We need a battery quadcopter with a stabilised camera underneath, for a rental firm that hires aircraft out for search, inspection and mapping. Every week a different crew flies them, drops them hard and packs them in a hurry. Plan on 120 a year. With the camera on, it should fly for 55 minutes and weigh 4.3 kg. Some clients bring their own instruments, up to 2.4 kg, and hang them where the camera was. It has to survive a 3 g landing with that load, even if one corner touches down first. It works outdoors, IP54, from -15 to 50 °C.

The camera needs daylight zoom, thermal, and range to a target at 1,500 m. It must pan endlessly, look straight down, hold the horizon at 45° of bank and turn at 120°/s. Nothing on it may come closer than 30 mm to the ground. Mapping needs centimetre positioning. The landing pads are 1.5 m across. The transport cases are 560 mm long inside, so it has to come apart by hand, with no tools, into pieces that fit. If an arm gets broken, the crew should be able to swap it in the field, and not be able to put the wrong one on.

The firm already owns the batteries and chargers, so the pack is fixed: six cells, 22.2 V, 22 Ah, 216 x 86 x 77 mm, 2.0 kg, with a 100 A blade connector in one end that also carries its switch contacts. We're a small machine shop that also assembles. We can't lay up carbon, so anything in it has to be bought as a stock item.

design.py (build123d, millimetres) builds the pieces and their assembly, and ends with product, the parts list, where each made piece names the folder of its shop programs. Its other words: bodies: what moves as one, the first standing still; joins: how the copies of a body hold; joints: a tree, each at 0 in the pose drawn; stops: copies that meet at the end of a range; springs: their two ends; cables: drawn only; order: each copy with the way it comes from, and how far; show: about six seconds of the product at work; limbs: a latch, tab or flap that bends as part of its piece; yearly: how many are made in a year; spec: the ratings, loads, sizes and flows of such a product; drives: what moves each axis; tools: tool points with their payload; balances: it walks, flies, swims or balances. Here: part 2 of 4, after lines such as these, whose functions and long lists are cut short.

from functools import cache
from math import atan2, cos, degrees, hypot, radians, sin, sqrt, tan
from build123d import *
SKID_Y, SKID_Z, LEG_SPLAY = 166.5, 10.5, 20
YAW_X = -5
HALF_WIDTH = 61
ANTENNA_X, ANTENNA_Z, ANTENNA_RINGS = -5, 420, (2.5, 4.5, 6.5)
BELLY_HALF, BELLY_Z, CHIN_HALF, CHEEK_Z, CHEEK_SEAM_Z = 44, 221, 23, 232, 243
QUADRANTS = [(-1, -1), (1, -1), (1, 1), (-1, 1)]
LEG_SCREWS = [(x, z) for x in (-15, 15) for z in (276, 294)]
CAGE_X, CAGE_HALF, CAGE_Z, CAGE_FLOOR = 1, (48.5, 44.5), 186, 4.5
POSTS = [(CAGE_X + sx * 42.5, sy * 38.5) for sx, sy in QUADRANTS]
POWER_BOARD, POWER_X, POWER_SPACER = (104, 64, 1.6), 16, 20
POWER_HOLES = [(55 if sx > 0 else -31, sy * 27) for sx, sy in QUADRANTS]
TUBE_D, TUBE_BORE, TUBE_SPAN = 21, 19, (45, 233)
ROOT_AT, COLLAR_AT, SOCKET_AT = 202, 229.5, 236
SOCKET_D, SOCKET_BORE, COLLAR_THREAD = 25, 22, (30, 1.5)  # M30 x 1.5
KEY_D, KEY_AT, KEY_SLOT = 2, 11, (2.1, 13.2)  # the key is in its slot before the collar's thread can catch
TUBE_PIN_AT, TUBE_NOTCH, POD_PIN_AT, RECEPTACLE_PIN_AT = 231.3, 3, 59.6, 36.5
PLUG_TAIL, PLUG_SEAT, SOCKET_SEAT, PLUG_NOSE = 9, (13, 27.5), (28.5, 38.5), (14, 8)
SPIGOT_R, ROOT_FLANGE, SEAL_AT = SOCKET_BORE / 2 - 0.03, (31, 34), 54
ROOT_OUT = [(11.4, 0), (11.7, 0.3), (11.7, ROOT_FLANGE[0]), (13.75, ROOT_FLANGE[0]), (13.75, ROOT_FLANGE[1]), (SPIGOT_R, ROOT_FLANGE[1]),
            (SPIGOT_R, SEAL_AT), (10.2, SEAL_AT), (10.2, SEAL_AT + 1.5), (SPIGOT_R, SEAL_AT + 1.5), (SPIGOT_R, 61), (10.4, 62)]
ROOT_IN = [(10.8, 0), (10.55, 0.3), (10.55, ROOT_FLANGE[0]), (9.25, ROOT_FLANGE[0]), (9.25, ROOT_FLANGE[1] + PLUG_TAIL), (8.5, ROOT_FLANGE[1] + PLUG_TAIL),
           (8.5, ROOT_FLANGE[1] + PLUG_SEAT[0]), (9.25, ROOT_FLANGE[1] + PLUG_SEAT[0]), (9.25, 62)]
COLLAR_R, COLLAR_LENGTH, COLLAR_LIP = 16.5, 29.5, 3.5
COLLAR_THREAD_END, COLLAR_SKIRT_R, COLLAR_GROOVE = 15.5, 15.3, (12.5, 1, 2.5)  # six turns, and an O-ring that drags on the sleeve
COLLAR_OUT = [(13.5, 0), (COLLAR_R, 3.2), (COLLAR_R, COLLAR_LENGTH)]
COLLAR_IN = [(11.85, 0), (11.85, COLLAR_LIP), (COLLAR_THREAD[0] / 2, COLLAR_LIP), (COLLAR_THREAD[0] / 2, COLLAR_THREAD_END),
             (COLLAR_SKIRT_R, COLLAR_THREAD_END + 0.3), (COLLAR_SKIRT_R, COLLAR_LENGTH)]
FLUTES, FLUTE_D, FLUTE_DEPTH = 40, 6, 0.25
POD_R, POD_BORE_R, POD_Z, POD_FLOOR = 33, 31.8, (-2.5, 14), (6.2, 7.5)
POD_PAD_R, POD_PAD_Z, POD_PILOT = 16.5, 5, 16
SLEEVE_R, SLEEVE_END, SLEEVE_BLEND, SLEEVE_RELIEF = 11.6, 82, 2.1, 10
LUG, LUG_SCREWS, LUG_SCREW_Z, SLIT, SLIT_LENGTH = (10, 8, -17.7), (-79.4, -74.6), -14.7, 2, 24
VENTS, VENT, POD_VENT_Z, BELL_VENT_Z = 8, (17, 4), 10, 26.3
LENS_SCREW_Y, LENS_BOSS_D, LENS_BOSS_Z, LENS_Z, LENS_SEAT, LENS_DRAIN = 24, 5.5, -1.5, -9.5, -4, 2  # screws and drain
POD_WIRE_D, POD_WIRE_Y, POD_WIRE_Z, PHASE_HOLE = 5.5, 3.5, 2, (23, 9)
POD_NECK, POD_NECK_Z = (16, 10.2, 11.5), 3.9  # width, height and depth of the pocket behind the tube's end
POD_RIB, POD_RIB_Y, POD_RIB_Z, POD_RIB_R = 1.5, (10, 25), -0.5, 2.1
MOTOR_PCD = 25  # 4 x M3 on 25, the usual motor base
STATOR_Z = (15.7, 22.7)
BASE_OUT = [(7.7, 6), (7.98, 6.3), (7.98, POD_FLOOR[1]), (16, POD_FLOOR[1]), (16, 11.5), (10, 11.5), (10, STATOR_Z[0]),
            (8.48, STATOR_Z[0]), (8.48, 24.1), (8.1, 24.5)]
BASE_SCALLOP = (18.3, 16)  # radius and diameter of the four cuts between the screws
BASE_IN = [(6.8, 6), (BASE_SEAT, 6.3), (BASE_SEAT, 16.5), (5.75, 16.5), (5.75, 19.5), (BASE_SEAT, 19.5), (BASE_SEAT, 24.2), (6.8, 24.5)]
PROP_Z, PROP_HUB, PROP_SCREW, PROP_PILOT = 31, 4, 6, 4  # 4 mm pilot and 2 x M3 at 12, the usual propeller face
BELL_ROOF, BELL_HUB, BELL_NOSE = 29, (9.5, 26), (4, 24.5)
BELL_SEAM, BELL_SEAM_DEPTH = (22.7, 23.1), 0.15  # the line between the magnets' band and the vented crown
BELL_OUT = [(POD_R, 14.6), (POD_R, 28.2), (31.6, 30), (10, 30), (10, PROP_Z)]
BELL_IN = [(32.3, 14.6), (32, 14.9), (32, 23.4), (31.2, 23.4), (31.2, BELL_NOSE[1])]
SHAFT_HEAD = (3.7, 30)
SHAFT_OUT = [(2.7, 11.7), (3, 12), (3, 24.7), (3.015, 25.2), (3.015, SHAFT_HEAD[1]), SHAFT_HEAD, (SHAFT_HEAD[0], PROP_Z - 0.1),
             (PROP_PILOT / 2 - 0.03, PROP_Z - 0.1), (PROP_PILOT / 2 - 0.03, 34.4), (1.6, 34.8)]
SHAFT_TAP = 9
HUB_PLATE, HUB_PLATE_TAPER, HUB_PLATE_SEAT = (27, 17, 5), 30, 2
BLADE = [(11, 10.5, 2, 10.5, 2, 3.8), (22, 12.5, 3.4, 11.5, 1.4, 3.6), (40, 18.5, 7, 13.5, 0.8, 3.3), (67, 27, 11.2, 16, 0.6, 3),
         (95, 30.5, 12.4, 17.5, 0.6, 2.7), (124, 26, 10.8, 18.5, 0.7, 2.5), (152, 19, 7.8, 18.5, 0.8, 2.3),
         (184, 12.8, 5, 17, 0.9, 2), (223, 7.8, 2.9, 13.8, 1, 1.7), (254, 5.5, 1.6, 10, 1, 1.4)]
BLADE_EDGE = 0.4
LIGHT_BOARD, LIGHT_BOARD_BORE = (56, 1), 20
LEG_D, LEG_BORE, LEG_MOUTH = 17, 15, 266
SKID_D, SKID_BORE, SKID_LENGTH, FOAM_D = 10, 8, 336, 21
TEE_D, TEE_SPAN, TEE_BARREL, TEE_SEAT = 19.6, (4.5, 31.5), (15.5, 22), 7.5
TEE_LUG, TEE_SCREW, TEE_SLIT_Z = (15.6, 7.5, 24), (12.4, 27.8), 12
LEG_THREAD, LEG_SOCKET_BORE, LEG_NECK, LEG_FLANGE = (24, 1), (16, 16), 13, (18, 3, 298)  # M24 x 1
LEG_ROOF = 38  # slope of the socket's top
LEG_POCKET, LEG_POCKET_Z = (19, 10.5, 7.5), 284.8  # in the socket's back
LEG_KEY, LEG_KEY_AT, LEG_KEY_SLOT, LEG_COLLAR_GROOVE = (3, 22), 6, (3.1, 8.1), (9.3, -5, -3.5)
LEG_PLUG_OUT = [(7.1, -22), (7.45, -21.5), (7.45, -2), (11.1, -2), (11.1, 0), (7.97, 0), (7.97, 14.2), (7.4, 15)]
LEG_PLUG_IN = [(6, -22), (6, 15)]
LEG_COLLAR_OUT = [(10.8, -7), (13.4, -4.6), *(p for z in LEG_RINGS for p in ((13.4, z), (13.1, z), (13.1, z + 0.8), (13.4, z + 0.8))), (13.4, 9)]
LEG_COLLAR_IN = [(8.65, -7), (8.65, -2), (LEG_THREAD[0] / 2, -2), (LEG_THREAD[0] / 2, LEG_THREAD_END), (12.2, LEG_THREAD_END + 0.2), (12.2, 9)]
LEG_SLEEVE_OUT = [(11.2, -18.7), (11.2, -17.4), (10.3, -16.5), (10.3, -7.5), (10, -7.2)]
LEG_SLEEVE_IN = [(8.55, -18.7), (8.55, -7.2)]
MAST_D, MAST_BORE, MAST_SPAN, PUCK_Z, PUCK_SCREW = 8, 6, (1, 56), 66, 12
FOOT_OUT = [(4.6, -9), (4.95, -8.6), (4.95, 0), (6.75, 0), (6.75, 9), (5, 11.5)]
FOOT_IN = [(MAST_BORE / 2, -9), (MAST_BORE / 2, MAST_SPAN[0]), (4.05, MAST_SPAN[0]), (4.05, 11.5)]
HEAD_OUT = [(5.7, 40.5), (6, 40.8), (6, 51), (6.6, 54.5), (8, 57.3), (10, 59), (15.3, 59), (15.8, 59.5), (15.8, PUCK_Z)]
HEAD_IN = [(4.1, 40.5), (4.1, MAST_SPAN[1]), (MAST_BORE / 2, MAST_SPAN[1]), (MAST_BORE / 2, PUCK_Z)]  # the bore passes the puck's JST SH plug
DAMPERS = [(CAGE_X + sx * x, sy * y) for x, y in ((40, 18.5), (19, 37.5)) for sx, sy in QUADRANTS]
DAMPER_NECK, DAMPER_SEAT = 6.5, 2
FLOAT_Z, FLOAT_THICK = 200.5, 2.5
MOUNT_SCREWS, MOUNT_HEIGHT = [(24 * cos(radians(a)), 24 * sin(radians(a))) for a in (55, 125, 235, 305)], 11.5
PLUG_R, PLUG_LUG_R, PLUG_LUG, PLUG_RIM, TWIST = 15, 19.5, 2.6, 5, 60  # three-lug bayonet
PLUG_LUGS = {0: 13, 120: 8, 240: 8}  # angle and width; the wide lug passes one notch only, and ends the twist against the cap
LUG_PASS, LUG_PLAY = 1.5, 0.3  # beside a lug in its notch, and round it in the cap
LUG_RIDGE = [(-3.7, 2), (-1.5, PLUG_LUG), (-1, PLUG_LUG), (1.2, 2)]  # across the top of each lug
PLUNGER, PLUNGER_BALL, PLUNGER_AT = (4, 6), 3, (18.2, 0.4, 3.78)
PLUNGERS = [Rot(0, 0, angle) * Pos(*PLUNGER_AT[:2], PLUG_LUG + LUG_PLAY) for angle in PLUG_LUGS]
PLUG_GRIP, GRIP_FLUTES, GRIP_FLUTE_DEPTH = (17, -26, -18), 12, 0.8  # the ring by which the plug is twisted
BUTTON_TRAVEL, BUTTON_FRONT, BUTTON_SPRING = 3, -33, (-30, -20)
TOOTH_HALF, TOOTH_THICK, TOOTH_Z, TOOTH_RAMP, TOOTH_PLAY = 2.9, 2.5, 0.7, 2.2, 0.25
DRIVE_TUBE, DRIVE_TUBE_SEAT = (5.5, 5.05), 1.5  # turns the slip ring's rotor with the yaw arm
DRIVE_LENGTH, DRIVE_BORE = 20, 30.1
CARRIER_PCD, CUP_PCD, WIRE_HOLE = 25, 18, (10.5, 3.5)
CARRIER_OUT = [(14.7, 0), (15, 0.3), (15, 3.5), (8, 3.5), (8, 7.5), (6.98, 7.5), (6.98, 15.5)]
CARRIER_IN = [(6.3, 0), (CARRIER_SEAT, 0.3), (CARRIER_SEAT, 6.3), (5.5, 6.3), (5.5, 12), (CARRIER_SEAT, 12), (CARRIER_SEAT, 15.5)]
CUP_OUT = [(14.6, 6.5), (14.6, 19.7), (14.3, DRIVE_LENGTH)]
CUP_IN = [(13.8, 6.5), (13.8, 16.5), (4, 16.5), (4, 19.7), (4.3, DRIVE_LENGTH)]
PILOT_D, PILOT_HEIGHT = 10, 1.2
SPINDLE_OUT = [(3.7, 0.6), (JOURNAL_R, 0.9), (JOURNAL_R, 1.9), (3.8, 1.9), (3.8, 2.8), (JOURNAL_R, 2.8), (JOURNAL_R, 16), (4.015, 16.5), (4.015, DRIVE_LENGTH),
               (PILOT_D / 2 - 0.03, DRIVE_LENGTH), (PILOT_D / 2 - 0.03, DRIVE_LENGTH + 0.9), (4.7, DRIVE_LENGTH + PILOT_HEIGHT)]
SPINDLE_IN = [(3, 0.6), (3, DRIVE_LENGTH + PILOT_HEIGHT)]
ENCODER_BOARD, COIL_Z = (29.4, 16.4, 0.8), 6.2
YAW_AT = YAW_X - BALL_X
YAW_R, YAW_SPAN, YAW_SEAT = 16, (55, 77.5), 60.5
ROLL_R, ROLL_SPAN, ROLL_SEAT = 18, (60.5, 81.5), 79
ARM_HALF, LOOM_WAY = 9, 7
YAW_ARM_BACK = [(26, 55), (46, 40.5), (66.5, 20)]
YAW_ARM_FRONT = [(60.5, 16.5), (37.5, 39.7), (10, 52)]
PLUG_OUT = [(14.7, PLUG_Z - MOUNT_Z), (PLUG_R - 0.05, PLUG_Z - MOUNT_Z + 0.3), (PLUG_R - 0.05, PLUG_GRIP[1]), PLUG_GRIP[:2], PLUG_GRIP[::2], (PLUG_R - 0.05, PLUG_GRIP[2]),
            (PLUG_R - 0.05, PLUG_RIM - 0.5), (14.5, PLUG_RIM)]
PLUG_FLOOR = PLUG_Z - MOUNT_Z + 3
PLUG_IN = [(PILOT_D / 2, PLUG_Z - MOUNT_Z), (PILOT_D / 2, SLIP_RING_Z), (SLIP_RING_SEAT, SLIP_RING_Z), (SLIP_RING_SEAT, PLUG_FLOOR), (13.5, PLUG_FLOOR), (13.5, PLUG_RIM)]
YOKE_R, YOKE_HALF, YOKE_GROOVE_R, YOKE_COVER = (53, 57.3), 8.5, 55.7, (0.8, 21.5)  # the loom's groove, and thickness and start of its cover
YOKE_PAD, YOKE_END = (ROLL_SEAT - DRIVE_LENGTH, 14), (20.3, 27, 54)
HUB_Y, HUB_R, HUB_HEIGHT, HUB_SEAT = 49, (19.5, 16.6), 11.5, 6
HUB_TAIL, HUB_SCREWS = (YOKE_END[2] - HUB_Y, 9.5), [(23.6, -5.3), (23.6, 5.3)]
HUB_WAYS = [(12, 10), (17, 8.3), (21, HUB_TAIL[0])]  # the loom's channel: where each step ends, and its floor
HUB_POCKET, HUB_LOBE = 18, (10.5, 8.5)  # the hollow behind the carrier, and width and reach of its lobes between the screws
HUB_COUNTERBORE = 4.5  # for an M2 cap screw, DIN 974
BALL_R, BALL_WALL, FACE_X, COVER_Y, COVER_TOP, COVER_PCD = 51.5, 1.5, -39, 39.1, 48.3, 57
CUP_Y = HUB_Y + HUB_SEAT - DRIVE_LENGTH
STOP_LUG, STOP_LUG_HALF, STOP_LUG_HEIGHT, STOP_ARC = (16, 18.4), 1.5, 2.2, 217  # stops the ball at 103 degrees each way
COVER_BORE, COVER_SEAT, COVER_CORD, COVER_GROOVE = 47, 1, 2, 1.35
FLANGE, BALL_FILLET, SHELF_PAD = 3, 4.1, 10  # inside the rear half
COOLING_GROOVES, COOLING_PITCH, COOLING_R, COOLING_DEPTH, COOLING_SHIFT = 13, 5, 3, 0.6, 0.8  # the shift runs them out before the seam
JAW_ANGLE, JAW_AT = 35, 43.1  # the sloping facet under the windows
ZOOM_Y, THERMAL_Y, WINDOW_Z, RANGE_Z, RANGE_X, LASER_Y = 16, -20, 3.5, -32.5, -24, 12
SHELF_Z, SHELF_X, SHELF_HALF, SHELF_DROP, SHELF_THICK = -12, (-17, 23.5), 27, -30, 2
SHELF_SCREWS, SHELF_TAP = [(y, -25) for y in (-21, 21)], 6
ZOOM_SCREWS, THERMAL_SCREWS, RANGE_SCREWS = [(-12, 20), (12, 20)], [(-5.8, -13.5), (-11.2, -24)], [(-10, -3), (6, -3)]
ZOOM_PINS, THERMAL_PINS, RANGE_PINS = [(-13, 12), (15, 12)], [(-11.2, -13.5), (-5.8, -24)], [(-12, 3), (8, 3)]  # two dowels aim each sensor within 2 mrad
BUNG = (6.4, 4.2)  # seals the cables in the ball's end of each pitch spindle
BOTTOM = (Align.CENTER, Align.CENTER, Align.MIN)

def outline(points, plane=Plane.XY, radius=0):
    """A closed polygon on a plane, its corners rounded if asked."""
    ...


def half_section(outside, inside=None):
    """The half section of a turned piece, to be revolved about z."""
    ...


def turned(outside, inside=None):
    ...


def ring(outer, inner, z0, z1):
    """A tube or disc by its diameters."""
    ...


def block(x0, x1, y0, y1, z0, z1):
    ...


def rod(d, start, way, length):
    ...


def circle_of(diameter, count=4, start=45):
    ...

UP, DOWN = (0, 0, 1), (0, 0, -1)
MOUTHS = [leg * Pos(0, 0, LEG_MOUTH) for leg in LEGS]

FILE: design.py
def make_root_sleeve(second):
    with BuildPart() as sleeve:
        revolve(half_section(ROOT_OUT, ROOT_IN), Axis.Z)
        for z in (TUBE_PIN_AT - ROOT_AT, ROOT_FLANGE[1] + KEY_AT):
            add(rod(KEY_D, (0, 0, z), (1, 0, 0), 20), mode=Mode.SUBTRACT)
        add(Rot(0, 0, second) * rod(KEY_D, (0, 0, ROOT_FLANGE[1] + KEY_AT), (1, 0, 0), 20), mode=Mode.SUBTRACT)
    return sleeve.part


def keyway(inner, z0, z1):
    """The way of a 2 mm pin, from that radius outward."""
    return block(inner, 15, -KEY_SLOT[0] / 2, KEY_SLOT[0] / 2, z0, z1)


def make_arm_tube():
    """Notched at its root for the sleeve's pin, in either hand; a pin in its underside stands in the pod's slit."""
    with BuildPart() as tube:
        add(ring(TUBE_D, TUBE_BORE, *TUBE_SPAN))
        add(keyway(-15, TUBE_SPAN[1] - TUBE_NOTCH, TUBE_SPAN[1]), mode=Mode.SUBTRACT)
        add(rod(KEY_D, (0, 0, POD_PIN_AT), (-1, 0, 0), 20), mode=Mode.SUBTRACT)
    return tube.part


def make_arm_plug():
    (back, face), (nose, deep) = PLUG_SEAT, PLUG_NOSE
    with BuildPart() as plug:
        add(turned([(8.4, PLUG_TAIL), (8.4, back), (9.2, back), (9.2, face)]))
        add(ring(nose + 0.2, 0, face - deep, face), mode=Mode.SUBTRACT)
        add(keyway(7.1, PLUG_TAIL, back), mode=Mode.SUBTRACT)
    return plug.part


def make_arm_receptacle():
    (face, back), (nose, deep), r = SOCKET_SEAT, PLUG_NOSE, SOCKET_BORE / 2 - 0.05
    with BuildPart() as receptacle:
        add(turned([(nose / 2 - 0.8, face - deep), (nose / 2, face - deep + 0.8), (nose / 2, face), (r, face), (r, back)]))
        add(keyway(8.2, RECEPTACLE_PIN_AT - KEY_D, back), mode=Mode.SUBTRACT)
    return receptacle.part


def make_arm_collar():
    with BuildPart() as collar:
        revolve(half_section(COLLAR_OUT, COLLAR_IN), Axis.Z)
        add(ring(2 * COLLAR_GROOVE[0], 0, *COLLAR_GROOVE[1:]), mode=Mode.SUBTRACT)
        with PolarLocations(COLLAR_R - FLUTE_DEPTH + FLUTE_D / 2, FLUTES):
            Cylinder(FLUTE_D / 2, COLLAR_LENGTH, align=BOTTOM, mode=Mode.SUBTRACT)
    return collar.part


def vents(z, skip=()):
    """The row of cooling slots round a pod or a bell."""
    with BuildPart() as slots:
        for k in range(VENTS):
            if k not in skip:
                with BuildSketch(Plane.YZ.rotated((0, 0, 360 / VENTS * k)).offset(28.5)):
                    with Locations((0, z)):
                        SlotOverall(*VENT)
                extrude(amount=6)
    return slots.part


def make_motor_pod():
    with BuildPart() as pod:
        Cylinder(POD_R, 40)
        add(Solid.make_cylinder(SLEEVE_R, SLEEVE_END - 20, Plane((-20, 0, 0), x_dir=DOWN, z_dir=(-1, 0, 0))))
        fillet(pod.edges().filter_by(GeomType.BSPLINE), SLEEVE_BLEND)
        add(block(-40, 40, -40, 40, POD_Z[1], 30), mode=Mode.SUBTRACT)
        add(block(-POD_R, 40, -40, 40, -30, POD_Z[0]), mode=Mode.SUBTRACT)
        add(rod(2 * SLEEVE_RELIEF, (-POD_R, -20, POD_Z[0] - SLEEVE_RELIEF), (0, 1, 0), 40), mode=Mode.SUBTRACT)
        # Clamp: two lugs under the sleeve, a slit between them
        with BuildSketch(Plane.YZ.offset(-SLEEVE_END)):
            with Locations((0, LUG[2])):
                Rectangle(LUG[1], 9, align=(Align.CENTER, Align.MIN))
        extrude(amount=LUG[0])
        add(rod(TUBE_D + 0.05, (-TUBE_SPAN[0], 0, 0), (-1, 0, 0), 50), mode=Mode.SUBTRACT)
        with BuildSketch(Plane.YZ.offset(-TUBE_SPAN[0])):
            with Locations((0, POD_NECK_Z)):
                SlotOverall(*POD_NECK[:2])
        extrude(amount=POD_NECK[2], mode=Mode.SUBTRACT)
        with BuildSketch(Plane.XY.offset(-9)):
            with Locations((-SLEEVE_END, 0)):
                SlotOverall(2 * SLIT_LENGTH, KEY_SLOT[0])
        extrude(amount=-10, mode=Mode.SUBTRACT)
        for x in LUG_SCREWS:
            add(rod(2.4, (x, 0, LUG_SCREW_Z), (0, 1, 0), 5), mode=Mode.SUBTRACT)
            add(rod(2, (x, 0, LUG_SCREW_Z), (0, -1, 0), 5), mode=Mode.SUBTRACT)
        # Motor room above the floor; controller and light under it
        add(ring(2 * POD_BORE_R, 0, POD_FLOOR[1], POD_Z[1]), mode=Mode.SUBTRACT)
        add(ring(2 * POD_BORE_R, 0, POD_Z[0], POD_FLOOR[0]), mode=Mode.SUBTRACT)
        add(ring(2 * POD_PAD_R, 0, POD_PAD_Z, POD_FLOOR[0]))
        for y in (-LENS_SCREW_Y, LENS_SCREW_Y):
            add(rod(LENS_BOSS_D, (0, y, LENS_BOSS_Z), UP, POD_FLOOR[0] - LENS_BOSS_Z))
            add(rod(2, (0, y, LENS_BOSS_Z), UP, 10), mode=Mode.SUBTRACT)
        with BuildSketch(mode=Mode.PRIVATE) as room:
            Circle(POD_BORE_R)
            with Locations((0, -LENS_SCREW_Y), (0, LENS_SCREW_Y)):
                Circle(LENS_BOSS_D / 2, mode=Mode.SUBTRACT)
        with BuildSketch(mode=Mode.PRIVATE) as bays:
            add(room.sketch)
            for side in (-1, 1):
                neck, boss = Vector(-POD_BORE_R, side * POD_RIB_Y[0]), Vector(0, side * POD_RIB_Y[1])
                SlotCenterPoint((neck + boss) / 2, boss, POD_RIB, mode=Mode.SUBTRACT)
            fillet([v for v in bays.vertices() if v.X < -1 and abs(v.Y) > 1], POD_RIB_R)
        with BuildSketch(Plane.XY.offset(POD_RIB_Z)):  # the two ribs, between the bays
            add(room.sketch)
            add(bays.sketch, mode=Mode.SUBTRACT)
        extrude(amount=POD_FLOOR[0] - POD_RIB_Z)
        add(ring(POD_PILOT, 0, 0, 10), mode=Mode.SUBTRACT)
        for x, y in circle_of(MOTOR_PCD):
            with Locations((x, y, POD_PAD_Z)):
                add(turned([(3.4, 0), (1.7, 1.7), (1.7, 3)]), mode=Mode.SUBTRACT)
        add(rod(PHASE_HOLE[1], (PHASE_HOLE[0], 0, POD_PAD_Z), UP, 4), mode=Mode.SUBTRACT)
        for y in (-POD_WIRE_Y, POD_WIRE_Y):
            add(rod(POD_WIRE_D, (-29, y, POD_WIRE_Z), (-1, 0, 0), 18), mode=Mode.SUBTRACT)
        add(vents(POD_VENT_Z, skip=[VENTS // 2]), mode=Mode.SUBTRACT)
    return pod.part


def make_pod_lens():
    rim = POD_Z[0]
    with BuildPart() as lens:
        revolve(half_section([(27.5, LENS_Z), (29.8, LENS_Z + 1.3), (POD_R - 0.2, rim), (POD_BORE_R - 0.2, rim), (POD_BORE_R - 0.3, rim + 1.3)],
                             [(LENS_DRAIN / 2, LENS_Z), (LENS_DRAIN / 2, LENS_Z + 1), (27.2, LENS_Z + 1), (29, LENS_Z + 2.1), (30.5, rim - 1.9), (30.6, rim + 1.3)]), Axis.Z)
        for y in (-LENS_SCREW_Y, LENS_SCREW_Y):
            with Locations((0, y, 0)):  # a drafted boss with a well for its screw
                add(turned([(3.35, LENS_Z + 0.5), (3.2, rim)]))
                add(turned([(2.3, LENS_Z), (2.15, LENS_SEAT), (1.25, LENS_SEAT), (1.2, rim)]), mode=Mode.SUBTRACT)
    return lens.part


def make_light_board():
    with BuildPart() as board:
        with BuildSketch():
            Circle(LIGHT_BOARD[0] / 2)
            Circle(LIGHT_BOARD_BORE / 2, mode=Mode.SUBTRACT)
            with Locations((0, -LENS_SCREW_Y), (0, LENS_SCREW_Y)):
                Circle(1.1, mode=Mode.SUBTRACT)
        extrude(amount=LIGHT_BOARD[1])
    return board.part


# ================================================================ rotor drives
def make_motor_base():
    """Carries the stator and both bearings."""
    with BuildPart() as base:
        revolve(half_section(BASE_OUT, BASE_IN), Axis.Z)
        for x, y in circle_of(MOTOR_PCD):
            add(rod(3, (x, y, POD_FLOOR[1]), UP, 4), mode=Mode.SUBTRACT)
        with PolarLocations(BASE_SCALLOP[0], 4):
            Cylinder(BASE_SCALLOP[1] / 2, STATOR_Z[0], align=BOTTOM, mode=Mode.SUBTRACT)
    return base.part


def make_motor_bell():
    with BuildPart() as bell:
        revolve(half_section(BELL_OUT, [*BELL_IN, (BELL_IN[-1][0], BELL_ROOF), (BELL_HUB[0], BELL_ROOF), BELL_HUB, (BELL_NOSE[0], BELL_HUB[1]), BELL_NOSE,
                                        (3, BELL_NOSE[1]), (3, SHAFT_HEAD[1]), (3.8, SHAFT_HEAD[1]), (3.8, PROP_Z)]), Axis.Z)
        for y in (-PROP_SCREW, PROP_SCREW):
            add(rod(3, (0, y, PROP_Z), DOWN, PROP_Z - BELL_HUB[1]), mode=Mode.SUBTRACT)
        add(ring(2 * POD_R + 2, 2 * (POD_R - BELL_SEAM_DEPTH), *BELL_SEAM), mode=Mode.SUBTRACT)
        add(vents(BELL_VENT_Z), mode=Mode.SUBTRACT)
    return bell.part


def make_motor_shaft():
    """Pressed into the bell from above, so that thrust bears on its head. Its screw clamps both inner rings and their spacer."""
    with BuildPart() as shaft:
        revolve(half_section(SHAFT_OUT), Axis.Z)
        add(rod(3, (0, 0, SHAFT_OUT[0][1]), UP, SHAFT_TAP), mode=Mode.SUBTRACT)
    return shaft.part


def wound_stator(outer, bore, z0, z1, slots, head):
    """A laminated stack with a coil on each tooth."""
    with BuildPart() as stator:
        add(ring(outer, bore, z0, z1))
        with Locations((0, 0, (z0 + z1) / 2)):
            with PolarLocations(0.395 * outer, slots):
                Box(0.15 * outer, 1.6 * outer / slots, z1 - z0 + 2 * head)
    return stator.part


def make_hub_plate():
    with BuildPart() as plate:
        with BuildSketch():
            SlotOverall(*HUB_PLATE[:2], rotation=90)
        extrude(amount=HUB_PLATE[2], taper=HUB_PLATE_TAPER)
        with Locations(*((0, y, HUB_PLATE[2]) for y in (-PROP_SCREW, PROP_SCREW))):
            CounterBoreHole(1.7, 3, HUB_PLATE[2] - HUB_PLATE_SEAT)
    return plate.part


def camber_line(station, hand):
    """Seven points from the leading to the trailing edge of a blade section, each with its half thickness."""
    radius, ahead, nose_z, behind, tail_z, thick = station
    camber = 0.03 * (ahead + behind) * min((radius - BLADE[0][0]) / 40, 1)
    fullness = (0, 0.75, 1, 0.95, 0.75, 0.42, 0)
    return [(hand * (ahead - t * (ahead + behind)), nose_z + t * (tail_z - nose_z) + 4 * camber * t * (1 - t), (BLADE_EDGE + f * (thick - BLADE_EDGE)) / 2)
            for t, f in zip((0, 0.12, 0.3, 0.5, 0.68, 0.85, 1), fullness)]


@cache
def make_propeller(hand):
    """Carbon, 20 x 6 inch; hand 1 turns clockwise seen from above."""
    with BuildPart() as blade:
        for station in BLADE:
            line = camber_line(station, hand)
            with BuildSketch(Plane.XZ.offset(-station[0])):
                with BuildLine():
                    upper = Spline(*((x, z + half) for x, z, half in line))
                    lower = Spline(*((x, z - half) for x, z, half in line))
                    Line(upper @ 0, lower @ 0)
                    Line(upper @ 1, lower @ 1)
                make_face()
        loft()
    with BuildPart() as propeller:
        with BuildSketch():
            RectangleRounded(25, 29, 6)
        extrude(amount=PROP_HUB, taper=1)
        with PolarLocations(0, 2):
            add(blade.part)
        add(rod(PROP_PILOT, (0, 0, -1), UP, 6), mode=Mode.SUBTRACT)
        for y in (-PROP_SCREW, PROP_SCREW):
            add(rod(3.3, (0, y, -1), UP, 6), mode=Mode.SUBTRACT)
    return propeller.part


# ================================================================ landing gear
LEG_WAY = Vector(0, sin(radians(LEG_SPLAY)), cos(radians(LEG_SPLAY)))
LEG_START = MOUTHS[0].position

def make_leg_socket():
    """Its origin is the middle of its mouth; the leg leaves it at the splay angle."""
    wall, tilt = -HALF_WIDTH - LEG_START.Y, Rot(-LEG_SPLAY, 0, 0)
    half, thick, top = LEG_FLANGE[0], LEG_FLANGE[1], LEG_FLANGE[2] - LEG_START.Z
    r = LEG_THREAD[0] / 2
    with BuildPart() as socket:
        add(tilt * turned([(r - 0.7, 0), (r, 0.7), (r, 50)]))
        add(tilt * block(-r, r, 0, 20, LEG_NECK, 50))
        split(bisect_by=Plane((0, wall - thick, top), z_dir=(0, -cos(radians(LEG_ROOF)), sin(radians(LEG_ROOF)))), keep=Keep.BOTTOM)
        with BuildSketch(Plane.XZ.offset(-wall)):
            with Locations((0, top)):
                RectangleRounded(2 * half, 40, 2.5, align=(Align.CENTER, Align.MAX))
        flange = extrude(amount=thick, mode=Mode.PRIVATE)
        add(flange & (tilt * block(-30, 30, -30, 30, LEG_NECK, 60)))
        add(block(-30, 30, wall, 50, -10, 60), mode=Mode.SUBTRACT)
        add(block(-30, 30, -30, 50, top, 60), mode=Mode.SUBTRACT)
        add(tilt * turned([(8.5, 0), (LEG_SOCKET_BORE[0] / 2, 0.5), (LEG_SOCKET_BORE[0] / 2, LEG_SOCKET_BORE[1])]), mode=Mode.SUBTRACT)
        with BuildSketch(Plane.YZ.rotated((-LEG_SPLAY, 0, 0))):
            SlotOverall(2 * LEG_KEY_SLOT[1], LEG_KEY_SLOT[0], rotation=90)
        extrude(amount=r + 1, both=True, mode=Mode.SUBTRACT)
        with BuildSketch(Plane.XZ.offset(-wall)):
            with Locations((0, LEG_POCKET_Z - LEG_START.Z)):
                RectangleRounded(*LEG_POCKET[:2], 3.1)
        extrude(amount=LEG_POCKET[2], mode=Mode.SUBTRACT)
        for x, z in LEG_SCREWS:
            add(rod(2.9, (x, wall, z - LEG_START.Z), (0, -1, 0), thick), mode=Mode.SUBTRACT)
    return socket.part


def make_leg_plug():
    """Bonded into the leg tube; its cross pin keeps the skid pointing forward."""
    with BuildPart() as plug:
        revolve(half_section(LEG_PLUG_OUT, LEG_PLUG_IN), Axis.Z)
        add(rod(LEG_KEY[0], (-10, 0, LEG_KEY_AT), (1, 0, 0), 20), mode=Mode.SUBTRACT)
    return plug.part


def make_leg_collar():
    with BuildPart() as collar:
        revolve(half_section(LEG_COLLAR_OUT, LEG_COLLAR_IN), Axis.Z)
        add(ring(2 * LEG_COLLAR_GROOVE[0], 0, *LEG_COLLAR_GROOVE[1:]), mode=Mode.SUBTRACT)
    return collar.part


def make_leg_sleeve():
    with BuildPart() as sleeve:
        revolve(half_section(LEG_SLEEVE_OUT, LEG_SLEEVE_IN), Axis.Z)
    return sleeve.part


def make_tee():
    """Bonded on the leg tube; its clamp holds the skid square while the epoxy sets, and closes the glue line."""
    with BuildPart() as tee:
        Cylinder(TEE_BARREL[0] / 2, TEE_BARREL[1], rotation=(0, 90, 0))
        add(ring(TEE_D, 0, *TEE_SPAN))
        add(block(0, TEE_LUG[0], -TEE_LUG[1] / 2, TEE_LUG[1] / 2, TEE_LUG[2], TEE_SPAN[1]))
        add(ring(LEG_D + 0.05, 0, TEE_SEAT, TEE_SPAN[1]), mode=Mode.SUBTRACT)
        Cylinder(SKID_D / 2 + 0.05, TEE_BARREL[1], rotation=(0, 90, 0), mode=Mode.SUBTRACT)
        with BuildSketch(Plane.YZ.offset(7)):
            with Locations((0, TEE_SPAN[1])):
                SlotOverall(2 * (TEE_SPAN[1] - TEE_SLIT_Z), SLIT, rotation=90)
        extrude(amount=10, mode=Mode.SUBTRACT)
        add(rod(2.9, (TEE_SCREW[0], 0, TEE_SCREW[1]), (0, -1, 0), 5), mode=Mode.SUBTRACT)
        add(rod(2.5, (TEE_SCREW[0], 0, TEE_SCREW[1]), (0, 1, 0), 5), mode=Mode.SUBTRACT)
    return tee.part


FOAM_LENGTH = (SKID_LENGTH - TEE_BARREL[1]) / 2 - 0.5


def make_skid_foam():
    with BuildPart() as foam:
        with BuildSketch():
            Circle(FOAM_D / 2)
            Circle(SKID_D / 2, mode=Mode.SUBTRACT)
        extrude(amount=FOAM_LENGTH)
    return foam.part


# ================================================================ mast
def make_mast_foot():
    with BuildPart() as foot:
        revolve(half_section(FOOT_OUT, FOOT_IN), Axis.Z)
    return foot.part


def make_mast_head():
    with BuildPart() as head:
        revolve(half_section(HEAD_OUT, HEAD_IN), Axis.Z)
        for y in (-PUCK_SCREW, PUCK_SCREW):
            add(rod(2.4, (0, y, 50), UP, 20), mode=Mode.SUBTRACT)
            add(rod(4.2, (0, y, 50), UP, PUCK_Z - 54), mode=Mode.SUBTRACT)
    return head.part


def make_gnss_puck():
    with BuildPart() as puck:
        revolve(half_section([(16, 0), (36.5, 3), (37.5, 4), (37.5, 13), (36.8, 13.8), (18, 16.8), (17.6, 16.4), (17.2, 17)]), Axis.Z)
        extrude(outline([(15, 1), (15, -6), (21, -6), (32, 3)], Plane.XZ), 4, both=True)  # a rib under its back
        add(ring(32, 0, -7, 0), mode=Mode.SUBTRACT)
        for side in (-1, 1):
            add(make_puck_light(side), mode=Mode.SUBTRACT)
        for y in (-PUCK_SCREW, PUCK_SCREW):
            add(rod(2, (0, y, 0), UP, 5), mode=Mode.SUBTRACT)
    return puck.part


def make_puck_light(side=-1):
    with BuildPart() as light:
        add(turned([(37.55, 4), (37.55, 13), (36.8, 13.9), (27, 15.45)], [(36, 4), (36, 13), (27, 13)]))
        add(block(-5.5, 5.5, *sorted((0, 40 * side)), 0, 20), mode=Mode.INTERSECT)
    return light.part


def make_helix_antenna():
    with BuildPart() as antenna:
        revolve(half_section([(14.2, 0), (14.2, 9.2), (13.5, 9.6), (13.3, 51.3), (12.6, 52)], [(5, 0), (5, 2.2), (3.175, 2.2), (3.175, 7), (0, 7), (0, 52)]), Axis.Z)
        for z in ANTENNA_RINGS:
            add(ring(30, 28, z, z + 0.5), mode=Mode.SUBTRACT)
    return antenna.part


# ================================================================ payload mount
def make_cage():
    (hx, hy), top = CAGE_HALF, BELLY_Z - CAGE_Z
    with BuildPart() as cage:
        with BuildSketch() as floor:
            Rectangle(2 * hx, 2 * hy)
            chamfer(floor.vertices(), 3.5)
        extrude(amount=top)
        chamfer(cage.faces().sort_by(Axis.Z)[0].edges(), 1.5)
        side = [(-38, top + 5), (-38, CAGE_FLOOR + 4), (-34, CAGE_FLOOR), (26, CAGE_FLOOR), (28, CAGE_FLOOR + 3), (28, top + 5)]
        extrude(outline(side, Plane.XZ), 50, both=True, mode=Mode.SUBTRACT)
        front = [(-33.5, top + 5), (-33.5, CAGE_FLOOR + 4), (-29.5, CAGE_FLOOR), (29.5, CAGE_FLOOR), (33.5, CAGE_FLOOR + 4), (33.5, top + 5)]
        extrude(outline(front, Plane.YZ), 55, both=True, mode=Mode.SUBTRACT)
        add(block(20, 37.5, -hy + 1.5, hy - 1.5, CAGE_FLOOR, top), mode=Mode.SUBTRACT)
        with BuildSketch():  # the floor is a frame with a web in each corner under two dampers
            Rectangle(2 * hx - 9, 2 * hy - 9)
            for sx, sy in QUADRANTS:
                add(outline([(sx * 12, sy * 50), (sx * 12, sy * 31), (sx * 26, sy * 31), (sx * 33, sy * 25), (sx * 33, sy * 11.5), (sx * 55, sy * 11.5), (sx * 55, sy * 50)]), mode=Mode.SUBTRACT)
        extrude(amount=CAGE_FLOOR, mode=Mode.SUBTRACT)
        for x, y in DAMPERS:
            add(rod(DAMPER_NECK, (x - CAGE_X, y, 0), UP, CAGE_FLOOR), mode=Mode.SUBTRACT)
            add(rod(10.5, (x - CAGE_X, y, 0), UP, CAGE_FLOOR - DAMPER_SEAT), mode=Mode.SUBTRACT)
        for x, y in POSTS:
            add(rod(3.4, (x - CAGE_X, y, 0), UP, top), mode=Mode.SUBTRACT)
            add(rod(6.2, (x - CAGE_X, y, 0), UP, top - 4), mode=Mode.SUBTRACT)
    return cage.part


def make_damper():
    low, high = CAGE_Z + CAGE_FLOOR - FLOAT_Z, FLOAT_THICK
    neck = DAMPER_NECK / 2
    with BuildPart() as damper:
        with BuildSketch(Plane.XZ):
            with BuildLine():
                Polyline((4.6, low), (neck, low), (neck, low - DAMPER_SEAT), (4.8, low - DAMPER_SEAT), (4.8, low - DAMPER_SEAT - 1.6), (1.5, low - DAMPER_SEAT - 1.6),
                         (1.5, high + 2), (5.4, high + 2), (5.4, high), (neck, high), (neck, 0), (4.6, 0))
                ThreePointArc((4.6, 0), (6.4, low / 2), (4.6, low))
            make_face()
        revolve(axis=Axis.Z)
    return damper.part


def make_floating_plate():
    """Rides on the dampers; the gimbal's three lugs pass its notches and twist onto it."""
    ears = [(x - YAW_X, y) for x, y in DAMPERS]
    with BuildPart() as plate:
        with BuildSketch() as sketch:
            Circle(28)
            for x, y in ears:
                SlotCenterPoint((x * 0.7, y * 0.7), (x, y), 13)
            add(outline([(-35, -12), (-20, -12), (-20, 12), (-35, 12)]))
            Circle(PLUG_R + 0.05, mode=Mode.SUBTRACT)
            for angle, width in PLUG_LUGS.items():
                with PolarLocations(PLUG_LUG_R + 0.5, 1, angle + TWIST):
                    RectangleRounded(12, width + 2 * LUG_PASS, 1, align=(Align.MAX, Align.CENTER), mode=Mode.SUBTRACT)
            with Locations(*ears):
                Circle(DAMPER_NECK / 2, mode=Mode.SUBTRACT)
            with Locations(*MOUNT_SCREWS):
                Circle(1, mode=Mode.SUBTRACT)
        extrude(amount=FLOAT_THICK)
    return plate.part


def lug_ways():
    """The room of each lug, from its notch to its locked place. The wide lug's room ends at its flank."""
    with BuildSketch() as ways:
        for angle, width in PLUG_LUGS.items():
            locked, entered = -width / 2 - (LUG_PLAY if angle else 0), width / 2 + LUG_PASS
            corners = ((0, locked, angle), (40, locked, angle), (40, entered, angle + TWIST), (0, entered, angle + TWIST))
            add(outline([Vector(x, y).rotate(Axis.Z, turn) for x, y, turn in corners]))
        Circle(PLUG_LUG_R + LUG_PLAY, mode=Mode.INTERSECT)
        Circle(PLUG_R + 1.4)
    return ways.sketch


def make_mount_cap():
    """Shuts the bayonet from above, ends its twist, carries the plungers and guides the release button."""
    with BuildPart() as cap:
        add(turned([(26, 0), (26, MOUNT_HEIGHT - 1), (25, MOUNT_HEIGHT)]))
        add(ring(49.6, 43, 0, 9.8), mode=Mode.SUBTRACT)
        with PolarLocations(26.1, 11, -45, 99):
            Cylinder(1.2, MOUNT_HEIGHT - 1.5, align=BOTTOM)
        with Locations(*MOUNT_SCREWS):
            Cylinder(3.8, MOUNT_HEIGHT - 1, align=BOTTOM)
        add(block(BUTTON_FRONT + 6, -15, -8, 8, 0, MOUNT_HEIGHT))
        add(ring(2 * PLUG_R + 0.4, 0, 0, 9.8), mode=Mode.SUBTRACT)
        extrude(lug_ways(), PLUG_LUG + LUG_PLAY, dir=UP, mode=Mode.SUBTRACT)
        with Locations(*PLUNGERS):
            Cylinder(PLUNGER[0] / 2 + 0.05, 2 * PLUNGER[1], mode=Mode.SUBTRACT)
        add(block(BUTTON_FRONT, -10, -5.25, 5.25, 0, 9.8), mode=Mode.SUBTRACT)
        add(block(BUTTON_SPRING[1], BUTTON_SPRING[1] + 2, -2, 2, 5.4, 10))  # the spring's seat, and the button's stop
        add(ring(16, 0, 7, 10))
        add(ring(13.1, 0, 0, MOUNT_HEIGHT), mode=Mode.SUBTRACT)
        for x, y in MOUNT_SCREWS:
            add(rod(2.4, (x, y, 0), UP, 5), mode=Mode.SUBTRACT)
            add(rod(4.2, (x, y, 3.5), UP, 10), mode=Mode.SUBTRACT)
    return cap.part


def make_plunger():
    with BuildPart() as plunger:
        Cylinder(PLUNGER[0] / 2, PLUNGER[1], align=BOTTOM)
        with Locations((0, 0, PLUNGER_AT[2] - PLUG_LUG - LUG_PLAY)):
            Sphere(PLUNGER_BALL / 2)
    return plunger.part


def make_release_button():
    """Its tooth stands in a notch of the gimbal's plug until it is pressed in. The rim of a plug that goes in lifts it aside by its ramp."""
    back, face = -PLUG_R, TOOTH_THICK - PLUG_R
    with BuildPart() as button:
        add(block(BUTTON_FRONT, BUTTON_FRONT + 6 - BUTTON_TRAVEL, -8, 8, 0.2, 9.6))
        add(block(BUTTON_FRONT, BUTTON_FRONT + 0.4, -5.5, 5.5, 2.7, 7.1), mode=Mode.SUBTRACT)
        add(block(BUTTON_FRONT + 1, face, -5, 5, PLUG_RIM + 0.2, 9.6))
        add(block(BUTTON_FRONT + 1, -23, -5, 5, 0.2, 5.2))
        extrude(outline([(back, TOOTH_Z + TOOTH_RAMP), (back + TOOTH_RAMP, TOOTH_Z), (face, TOOTH_Z), (face, PLUG_RIM + 1), (back, PLUG_RIM + 1)], Plane.XZ), TOOTH_HALF, both=True)
        add(block(BUTTON_SPRING[0], BUTTON_SPRING[1] + 2, -2.25, 2.25, 5.2, 10), mode=Mode.SUBTRACT)
    return button.part


def make_button_spring():
    return ring(4, 3, 0, BUTTON_SPRING[1] - BUTTON_SPRING[0])


def make_gimbal_plug():
    low = LUG_RIDGE[0][1]
    over_ridge = outline([(-10, low), *LUG_RIDGE, (10, low), (10, PLUG_RIM), (-10, PLUG_RIM)], Plane.YZ.offset(10))
    with BuildPart() as plug:
        with BuildSketch() as lugs:
            Circle(PLUG_R - 0.05)
            for angle, width in PLUG_LUGS.items():
                with PolarLocations(PLUG_R, 1, angle):
                    Rectangle(12, width)
            fillet([v for v in lugs.vertices() if hypot(v.X, v.Y) < PLUG_R + 1], 2.1)
            Circle(PLUG_LUG_R, mode=Mode.INTERSECT)
        extrude(amount=PLUG_LUG)
        for angle in PLUG_LUGS:
            extrude(Rot(0, 0, angle) * over_ridge, 15, dir=Vector(1, 0, 0).rotate(Axis.Z, angle), mode=Mode.SUBTRACT)
        revolve(half_section(PLUG_OUT), Axis.Z)
        revolve(half_section(PLUG_IN), Axis.Z, mode=Mode.SUBTRACT)
        with Locations((0, 0, PLUG_GRIP[1])):
            with PolarLocations(PLUG_GRIP[0] - GRIP_FLUTE_DEPTH + FLUTE_D / 2, GRIP_FLUTES):
                Cylinder(FLUTE_D / 2, PLUG_GRIP[2] - PLUG_GRIP[1], align=BOTTOM, mode=Mode.SUBTRACT)
        add(block(-20, -10, -TOOTH_HALF - TOOTH_PLAY, TOOTH_HALF + TOOTH_PLAY, TOOTH_Z - TOOTH_PLAY, 10), mode=Mode.SUBTRACT)
        for x, y in circle_of(CUP_PCD):
            add(rod(2.4, (x, y, PLUG_FLOOR), DOWN, 4), mode=Mode.SUBTRACT)
    return plug.part


# ================================================================ gimbal drives
def make_stator_carrier():
    with BuildPart() as carrier:
        revolve(half_section(CARRIER_OUT, CARRIER_IN), Axis.Z)
        for x, y in circle_of(CARRIER_PCD):
            add(rod(2, (x, y, 0), UP, 4), mode=Mode.SUBTRACT)
        add(rod(WIRE_HOLE[1], (WIRE_HOLE[0], 0, 0), UP, 4), mode=Mode.SUBTRACT)
    return carrier.part


def make_rotor_cup():
    with BuildPart() as cup:
        revolve(half_section(CUP_OUT, CUP_IN), Axis.Z)
        for x, y in circle_of(CUP_PCD):
            add(rod(2, (x, y, DRIVE_LENGTH), DOWN, 4), mode=Mode.SUBTRACT)
    return cup.part


def make_hollow_spindle():
    with BuildPart() as spindle:
        revolve(half_section(SPINDLE_OUT, SPINDLE_IN), Axis.Z)
    return spindle.part


def make_encoder_board():
    """Two linear Hall sensors read the rotor's magnets."""
    with BuildPart() as board:
        with BuildSketch():
            Circle(ENCODER_BOARD[0] / 2)
            Circle(ENCODER_BOARD[1] / 2, mode=Mode.SUBTRACT)
            with Locations((WIRE_HOLE[0] - 2, 0)):
                SlotOverall(WIRE_HOLE[1] + 4, WIRE_HOLE[1], mode=Mode.SUBTRACT)
        extrude(amount=ENCODER_BOARD[2])
    return board.part


# ================================================================ gimbal links
# The loom's way: a trench under the yaw drive, a port in the housing, the arm's back under a cover, and a groove over the roll drive
TRENCHES, TRENCH_Z, LOOM_PORT = [(0, 10, 5), (10, 11.5, LOOM_WAY)], 56, 4  # start and end from the yaw axis, and width
ROLL_GROOVES = [(YAW_ARM_BACK[-1][0], 15.9), (ROLL_SEAT - 3.5, 13)]  # where each starts, and its floor
DUCT, DUCT_WALL = [(24, 61.5), (48.4, 41.1), (58.2, 32.2), (67.9, 21.3), (75, 17.9)], 0.9
YAW_ENCODER, YAW_ENCODER_Y, ENCODER_DEPTH = (7, 4.5, 2), 6.8, 2.5  # reads a magnet on the yaw spindle's end
ENCODER_POCKETS = [((-2.5, YAW_ENCODER_Y), (2.5, YAW_ENCODER_Y), 5.5), ((2.5, YAW_ENCODER_Y), (8, 1.5), 4.2)]  # ends and width


@cache
def make_yaw_arm():
    """Yaw housing, curved arm and roll housing in one."""
    with BuildPart() as arm:
        with BuildSketch(Plane.XZ):
            with BuildLine():
                ThreePointArc(*YAW_ARM_BACK)
                Polyline(YAW_ARM_BACK[-1], (YAW_ARM_BACK[-1][0], YAW_ARM_FRONT[0][1]), YAW_ARM_FRONT[0])
                ThreePointArc(*YAW_ARM_FRONT)
                RadiusArc(YAW_ARM_FRONT[-1], (YAW_ARM_FRONT[-1][0] - 3, YAW_SPAN[0]), -3.1)
                Line((YAW_ARM_FRONT[-1][0] - 3, YAW_SPAN[0]), YAW_ARM_BACK[0])
            make_face()
        extrude(amount=ARM_HALF, both=True)
        add(rod(2 * YAW_R, (YAW_AT, 0, YAW_SPAN[0]), UP, YAW_SPAN[1] - YAW_SPAN[0]))
        add(rod(2 * ROLL_R, (ROLL_SPAN[0], 0, 0), (1, 0, 0), ROLL_SPAN[1] - ROLL_SPAN[0]))
        with BuildSketch(Plane.YZ.offset(ROLL_SPAN[0])) as saddle:
            Circle(ROLL_R)
            Rectangle(2 * ARM_HALF, YAW_ARM_BACK[-1][1], align=(Align.CENTER, Align.MIN))
            fillet([v for v in saddle.vertices() if 10 < v.Y < ROLL_R], 2.1)
        extrude(amount=YAW_ARM_BACK[-1][0] - ROLL_SPAN[0])
        add(rod(DRIVE_BORE, (YAW_AT, 0, YAW_SEAT), UP, 30), mode=Mode.SUBTRACT)
        add(rod(DRIVE_BORE, (ROLL_SEAT, 0, 0), (-1, 0, 0), ROLL_SEAT - ROLL_SPAN[0]), mode=Mode.SUBTRACT)
        for a, b in circle_of(CARRIER_PCD):
            add(rod(2.4, (YAW_AT + a, b, YAW_SEAT), DOWN, YAW_SEAT - YAW_SPAN[0]), mode=Mode.SUBTRACT)
            add(rod(4.2, (YAW_AT + a, b, YAW_SEAT - 3), DOWN, 12), mode=Mode.SUBTRACT)
            add(rod(2.4, (ROLL_SEAT, a, b), (1, 0, 0), 4), mode=Mode.SUBTRACT)
        for slots, floor in (([((start, 0), (end, 0), width) for start, end, width in TRENCHES], TRENCH_Z), (ENCODER_POCKETS, YAW_SEAT - ENCODER_DEPTH)):
            with BuildSketch(Plane((YAW_AT, 0, floor))):
                for start, end, width in slots:
                    SlotCenterPoint((Vector(start) + Vector(end)) / 2, start, width)
            extrude(amount=YAW_SEAT - floor, mode=Mode.SUBTRACT)
        with BuildSketch(Plane.YZ.offset(YAW_AT + TRENCHES[-1][1])):
            with Locations((0, TRENCH_Z + LOOM_PORT / 2)):
                SlotOverall(LOOM_WAY, LOOM_PORT)
        extrude(amount=6, mode=Mode.SUBTRACT)
        for start, floor in ROLL_GROOVES:
            with BuildSketch(Plane.YZ.offset(start)):
                with Locations((0, floor)):
                    RectangleRounded(LOOM_WAY, 10, 2, align=(Align.CENTER, Align.MIN))
            extrude(amount=ROLL_SPAN[1] - start, mode=Mode.SUBTRACT)
        add(rod(DRIVE_TUBE[0] + 0.1, (YAW_AT, 0, YAW_SEAT), DOWN, DRIVE_TUBE_SEAT), mode=Mode.SUBTRACT)
        add(rod(8, (ROLL_SEAT, 0, 0), (1, 0, 0), 4), mode=Mode.SUBTRACT)
        add(rod(WIRE_HOLE[1], (ROLL_SEAT, 0, WIRE_HOLE[0]), (1, 0, 0), 4), mode=Mode.SUBTRACT)
    return arm.part


def make_loom_bush():
    """Lines the port of the yaw housing."""
    with BuildPart() as bush:
        with BuildSketch(Plane.YZ):
            SlotOverall(LOOM_WAY - 0.05, LOOM_PORT - 0.05)
            SlotOverall(LOOM_WAY - 0.8, LOOM_PORT - 0.8, mode=Mode.SUBTRACT)
        extrude(amount=-2)
    return bush.part


def make_arm_loom_cover():
    """Bonded over the loom on the yaw arm's back, since a mill cannot cut a curved way inside the arm."""
    end = ROLL_SPAN[1] + 2
    with BuildSketch(Plane.XZ) as way:
        with BuildLine():
            ThreePointArc(*DUCT[1:4])
            RadiusArc(*DUCT[3:], -9)
            Polyline(DUCT[-1], (end, DUCT[-1][1]), (end, 16), (66, 16), (45, 38.5), (DUCT[0][0], 54), *DUCT[:2])
        make_face()
    with BuildPart() as cover:
        extrude(offset(way.sketch, DUCT_WALL, mode=Mode.PRIVATE), LOOM_WAY / 2 + DUCT_WALL, both=True)
        add(block(YAW_AT + DRIVE_BORE / 2 + 0.1, ROLL_SPAN[1], -10, 10, 16.5, 70), mode=Mode.INTERSECT)
        extrude(way.sketch, LOOM_WAY / 2, both=True, mode=Mode.SUBTRACT)
        add(make_yaw_arm(), mode=Mode.SUBTRACT)
    return cover.part


def make_yoke_loom_cover():
    """Bonded into the mouth of the yoke's groove; it keeps the loom off the ball."""
    with BuildPart() as cover:
        add(ring(2 * (YOKE_R[0] + YOKE_COVER[0]), 2 * YOKE_R[0], 0.05 - LOOM_WAY / 2, LOOM_WAY / 2 - 0.05))
        split(bisect_by=Plane.YZ.offset(YOKE_COVER[1]), keep=Keep.TOP)
    return cover.part


def make_bung(cables):
    """A plug with a hole for each cable."""
    with BuildPart() as bung:
        Cylinder(BUNG[0] / 2, BUNG[1], align=BOTTOM)
        for d, (x, y) in cables:
            add(rod(d, (x, -y, 0), UP, BUNG[1]), mode=Mode.SUBTRACT)
    return bung.part


def make_roll_cap():
    """Covers the loom's loop behind the roll drive."""
    with BuildPart() as cap:
        revolve(half_section([(ROLL_R, 0), (ROLL_R, 1.5), (17, 7), (14.5, 10)], [(17, 0), (17, 1.4), (16, 6.6), (14, 9), (0, 9), (0, 10)]), Axis.Z)
        for x, y in circle_of(CARRIER_PCD):
            add(rod(6.2, (x, y, 0), UP, 10) & turned([(17.5, 0), (16.5, 7), (14.2, 9.5)]))
            add(rod(2.4, (x, y, 0), UP, 10), mode=Mode.SUBTRACT)
            add(rod(4.2, (x, y, 2.5), UP, 9), mode=Mode.SUBTRACT)
        add(block(16, ROLL_R, -1, 1, 0, 1), mode=Mode.SUBTRACT)  # drain at its lowest point
    return cap.part


def make_yoke():
    (front, back, out), (pad, pad_half) = YOKE_END, YOKE_PAD
    with BuildPart() as yoke:
        with BuildSketch():
            Circle(YOKE_R[1])
            add(outline([(front, -out), (back, -out), (back, out), (front, out)]))
            add(outline([(40, -pad_half), (pad, -pad_half), (pad, pad_half), (40, pad_half)]))
            Circle(YOKE_R[0], mode=Mode.SUBTRACT)
            with Locations((pad - 3, 0)):  # seat of the roll drive's screws
                RectangleRounded(12, 21, 2.1, align=(Align.MAX, Align.CENTER), mode=Mode.SUBTRACT)
            add(outline([(front, -out), (70, -out), (70, out), (front, out)]), mode=Mode.INTERSECT)
        extrude(amount=YOKE_HALF, both=True)
        add(ring(2 * YOKE_GROOVE_R, 0, -LOOM_WAY / 2, LOOM_WAY / 2), mode=Mode.SUBTRACT)
        add(rod(PILOT_D, (pad, 0, 0), (-1, 0, 0), 8), mode=Mode.SUBTRACT)
        for y, z in circle_of(CUP_PCD):
            add(rod(2.4, (pad, y, z), (-1, 0, 0), 8), mode=Mode.SUBTRACT)
        for x, z in HUB_SCREWS:
            add(rod(2, (x, -out, z), (0, 1, 0), 2 * out), mode=Mode.SUBTRACT)
    return yoke.part


def make_pitch_hub():
    """Holds a drive's carrier; its tail is screwed to the yoke, and its lug runs in the side cover's arc."""
    with BuildPart() as hub:
        revolve(half_section([(HUB_R[0], 0), (HUB_R[1], HUB_HEIGHT)]), Axis.Z)
        add(block(0, YOKE_END[1], -YOKE_HALF, YOKE_HALF, *HUB_TAIL))
        add(ring(DRIVE_BORE, 0, 0, HUB_SEAT), mode=Mode.SUBTRACT)
        add(block(-STOP_LUG[1], -STOP_LUG[0], -STOP_LUG_HALF, STOP_LUG_HALF, -STOP_LUG_HEIGHT, 0))
        for end, floor in HUB_WAYS:
            with BuildSketch():
                SlotCenterPoint((end / 2, 0), (0, 0), LOOM_WAY)
            extrude(amount=floor, mode=Mode.SUBTRACT)
        with BuildSketch():
            Circle(HUB_POCKET / 2)
            for tip in circle_of(2 * HUB_LOBE[1], 4, 0):
                SlotCenterPoint(Vector(tip) / 2, tip, HUB_LOBE[0])
        extrude(amount=HUB_WAYS[0][1], mode=Mode.SUBTRACT)
        for x, y in circle_of(CARRIER_PCD):
            add(rod(2.4, (x, y, 0), UP, HUB_HEIGHT), mode=Mode.SUBTRACT)
            add(rod(HUB_COUNTERBORE, (x, y, HUB_SEAT + 3), UP, 5), mode=Mode.SUBTRACT)
        for x, y in HUB_SCREWS:
            add(rod(2.4, (x, y, 0), UP, HUB_HEIGHT), mode=Mode.SUBTRACT)
            add(rod(HUB_COUNTERBORE, (x, y, HUB_TAIL[1] - 2.2), UP, 5), mode=Mode.SUBTRACT)
    return hub.part


def ball(inset=0, face=0):
    """The ball with its flat face and sloping jaw, or the room in it."""
    jaw = Vector(-cos(radians(JAW_ANGLE)), 0, -sin(radians(JAW_ANGLE)))
    with BuildPart() as body:
        Sphere(BALL_R - inset, rotation=(90, 0, 0))
        split(bisect_by=Plane.YZ.offset(FACE_X + face), keep=Keep.TOP)
        split(bisect_by=Plane(jaw * (JAW_AT - inset), z_dir=jaw), keep=Keep.BOTTOM)
    return body.part


COVER_SCREWS = circle_of(COVER_PCD, 6, 0)


def band(half):
    return block(-60, 60, -half, half, -60, 60)


def make_ball_front():
    with BuildPart() as front:
        add(ball() & band(COVER_Y) & block(-60, 0, -60, 60, -60, 60))
        add(ball(BALL_WALL, 4.5) & band(COVER_Y - 2), mode=Mode.SUBTRACT)
        add(rod(COVER_BORE, (0, -60, 0), (0, 1, 0), 120), mode=Mode.SUBTRACT)
        # A tongue under the seam, and blind bosses for the covers' inserts
        inner = BALL_R - BALL_WALL
        add((Rot(0, 90, 0) * turned([(inner + 0.4, -3), (inner + 0.4, -0.3), (inner - 0.4, -0.3), (inner - 0.4, 2.5)], [(inner - 1.4, -3), (inner - 1.4, 2.5)])) & band(COVER_Y - FLANGE - 2))
        for x, z in COVER_SCREWS[2:5]:
            for side in (-1, 1):
                add(rod(6, (x, side * (COVER_Y - 1), z), (0, -side, 0), 5))
                add(rod(3, (x, side * COVER_Y, z), (0, -side, 0), 5), mode=Mode.SUBTRACT)
        for y, d, deep in ((ZOOM_Y, 30, 2.2), (THERMAL_Y, 27, 3.5)):
            add(rod(d + 0.2, (FACE_X, y, WINDOW_Z), (1, 0, 0), deep), mode=Mode.SUBTRACT)
            add(rod(d - 3, (FACE_X, y, WINDOW_Z), (1, 0, 0), 5), mode=Mode.SUBTRACT)
        add(rod(33.4, (FACE_X, ZOOM_Y, WINDOW_Z), (1, 0, 0), 0.7), mode=Mode.SUBTRACT)
        # Pocket of the rangefinder
        with BuildSketch(Plane.YZ.offset(RANGE_X + 2)):
            with Locations((0, RANGE_Z)):
                SlotOverall(37, 19)
        add(extrude(amount=-20, mode=Mode.PRIVATE) & ball(0.4, 0.4))
        with BuildSketch(Plane.YZ.offset(RANGE_X)):
            with Locations((0, RANGE_Z)):
                SlotOverall(34, 16)
        extrude(amount=-20, mode=Mode.SUBTRACT)
        for y, d in ((0, 13), (-LASER_Y, 4.5), (LASER_Y, 4.5)):
            add(rod(d, (RANGE_X, y, RANGE_Z), (1, 0, 0), 3), mode=Mode.SUBTRACT)
    return front.part


# Each cooling groove: its y, and the radius of its middle line
COOLING = [(y, sqrt((BALL_R + COOLING_R - COOLING_DEPTH) ** 2 - y * y) + COOLING_SHIFT) for y in (COOLING_PITCH * (k - COOLING_GROOVES // 2) for k in range(COOLING_GROOVES))]
REAR_SCREWS = [(x, z) for x, z in COVER_SCREWS if x > 0]


def rear_room():
    """The hollow of the rear half, with two pads for the shelf and the corners that a ball mill leaves."""
    inner = BALL_R - BALL_WALL
    with BuildPart() as room:
        Sphere(inner, rotation=(90, 0, 180))
        add(band(COVER_Y - FLANGE) & block(-5, 60, -60, 60, -60, 60), mode=Mode.INTERSECT)
        with BuildSketch(Plane.YZ.offset(SHELF_X[1])):
            for y, z in SHELF_SCREWS:
                SlotCenterPoint((y, z - 15), (y, z), SHELF_PAD)
        extrude(amount=30, mode=Mode.SUBTRACT)
        fillet([edge for edge in room.edges() if edge.center().X > 0 and abs((edge @ 0.5).length - inner) < 0.01], BALL_FILLET)
    return room.part


def make_ball_rear():
    """The heat sink of the sensors."""
    with BuildPart() as rear:
        Sphere(BALL_R, rotation=(90, 0, 180))
        add(band(COVER_Y) & block(0, 60, -60, 60, -60, 60), mode=Mode.INTERSECT)
        for y, radius in COOLING:
            with Locations((-COOLING_SHIFT, y, 0)):
                Torus(radius, COOLING_R, rotation=(90, 0, 180), mode=Mode.SUBTRACT)
        add(rear_room(), mode=Mode.SUBTRACT)
        add(rod(COVER_BORE, (0, -60, 0), (0, 1, 0), 120), mode=Mode.SUBTRACT)
        for x, z in REAR_SCREWS:
            add(rod(2, (x, -COVER_Y, z), (0, 1, 0), 2 * COVER_Y), mode=Mode.SUBTRACT)
        for y, z in SHELF_SCREWS:
            add(rod(2.5, (SHELF_X[1], y, z), (1, 0, 0), SHELF_TAP), mode=Mode.SUBTRACT)
    return rear.part

def make_side_cover():
    """Closes a side of the ball; a rotor cup is screwed to the floor of its well."""
    rim = lambda z, r=BALL_R: (sqrt(r * r - z * z), z)
    spigot, groove = COVER_BORE / 2 - 0.2, COVER_BORE / 2 + COVER_CORD + 0.1
    with BuildPart() as cover:
        with BuildSketch(Plane.XZ):
            with BuildLine():
                ThreePointArc(rim(COVER_Y + 0.3), rim(44), rim(COVER_TOP))
                Polyline(rim(COVER_TOP), (15.3, COVER_TOP), (15.3, CUP_Y), (PILOT_D / 2 + 0.05, CUP_Y), (PILOT_D / 2 + 0.05, CUP_Y - 2), (16.8, CUP_Y - 2),
                         (16.8, 45.2), (22, 44.6), (22, COVER_Y - 1.5), (spigot, COVER_Y - 1.5), (spigot, COVER_Y + COVER_GROOVE), (groove, COVER_Y + COVER_GROOVE),
                         (groove, COVER_Y), (32.6, COVER_Y), (32.6, COVER_Y + 0.3), rim(COVER_Y + 0.3))
            make_face()
        revolve(axis=Axis.Z)
        with Locations((0, 0, HUB_Y - STOP_LUG_HEIGHT - 0.4)):  # the arc of the hub's stop lug
            Cylinder(STOP_LUG[1] + 0.5, 5, STOP_ARC, rotation=(0, 0, 180 - STOP_ARC / 2), align=(Align.NONE, Align.NONE, Align.MIN), mode=Mode.SUBTRACT)
        for x, y in COVER_SCREWS:
            add(rod(2.5, (x, y, COVER_Y), UP, 5), mode=Mode.SUBTRACT)
            add(rod(4.2, (x, y, COVER_Y + COVER_SEAT), UP, 8), mode=Mode.SUBTRACT)
        for x, y in circle_of(CUP_PCD):
            add(rod(2.4, (x, y, CUP_Y), DOWN, 3), mode=Mode.SUBTRACT)
    return cover.part


def make_sensor_shelf():
    """Carries the three sensors and leads their heat to the ball's rear half."""
    (x0, x1), t = SHELF_X, SHELF_THICK
    with BuildPart() as shelf:
        with BuildSketch(Plane.XZ) as side:
            add(outline([(x0, SHELF_Z), (x1, SHELF_Z), (x1, SHELF_DROP), (x1 - t, SHELF_DROP), (x1 - t, SHELF_Z - t), (x0, SHELF_Z - t)]))
            fillet(side.vertices().sort_by_distance((x1 - t, SHELF_Z - t, 0))[0], t)
            fillet(side.vertices().sort_by_distance((x1, SHELF_Z, 0))[0], 2 * t)
        extrude(amount=SHELF_HALF, both=True)
        for x, y in ZOOM_SCREWS + THERMAL_SCREWS + RANGE_SCREWS:
            add(rod(2.4, (x, y, SHELF_Z), DOWN, t), mode=Mode.SUBTRACT)
        for x, y in ZOOM_PINS + THERMAL_PINS + RANGE_PINS:
            add(rod(KEY_D, (x, y, SHELF_Z), DOWN, t), mode=Mode.SUBTRACT)
        for y, z in SHELF_SCREWS:
            add(rod(2.9, (x1, y, z), (-1, 0, 0), t), mode=Mode.SUBTRACT)
    return shelf.part


# ================================================================ boards and bought units
NOSE_BOARD, LEAD = (8, 52, 1), 1.27


def make_power_board():
    with BuildPart() as board:
        with BuildSketch():
            with Locations((POWER_X, 0)):
                RectangleRounded(*POWER_BOARD[:2], 3)
            with Locations(*POWER_HOLES):
                Circle(1.6, mode=Mode.SUBTRACT)
            with Locations(*((BATTERY_PADS[0], side * BATTERY_PADS[1]) for side in (-1, 1))):
                Circle(2.2, mode=Mode.SUBTRACT)
            with Locations(*((sx * ARM_PADS[lead][0], sy * ARM_PADS[lead][1]) for sx, sy in QUADRANTS for lead in ("plus", "minus"))):
                Circle(0.9, mode=Mode.SUBTRACT)
        extrude(amount=POWER_BOARD[2])
    return board.part
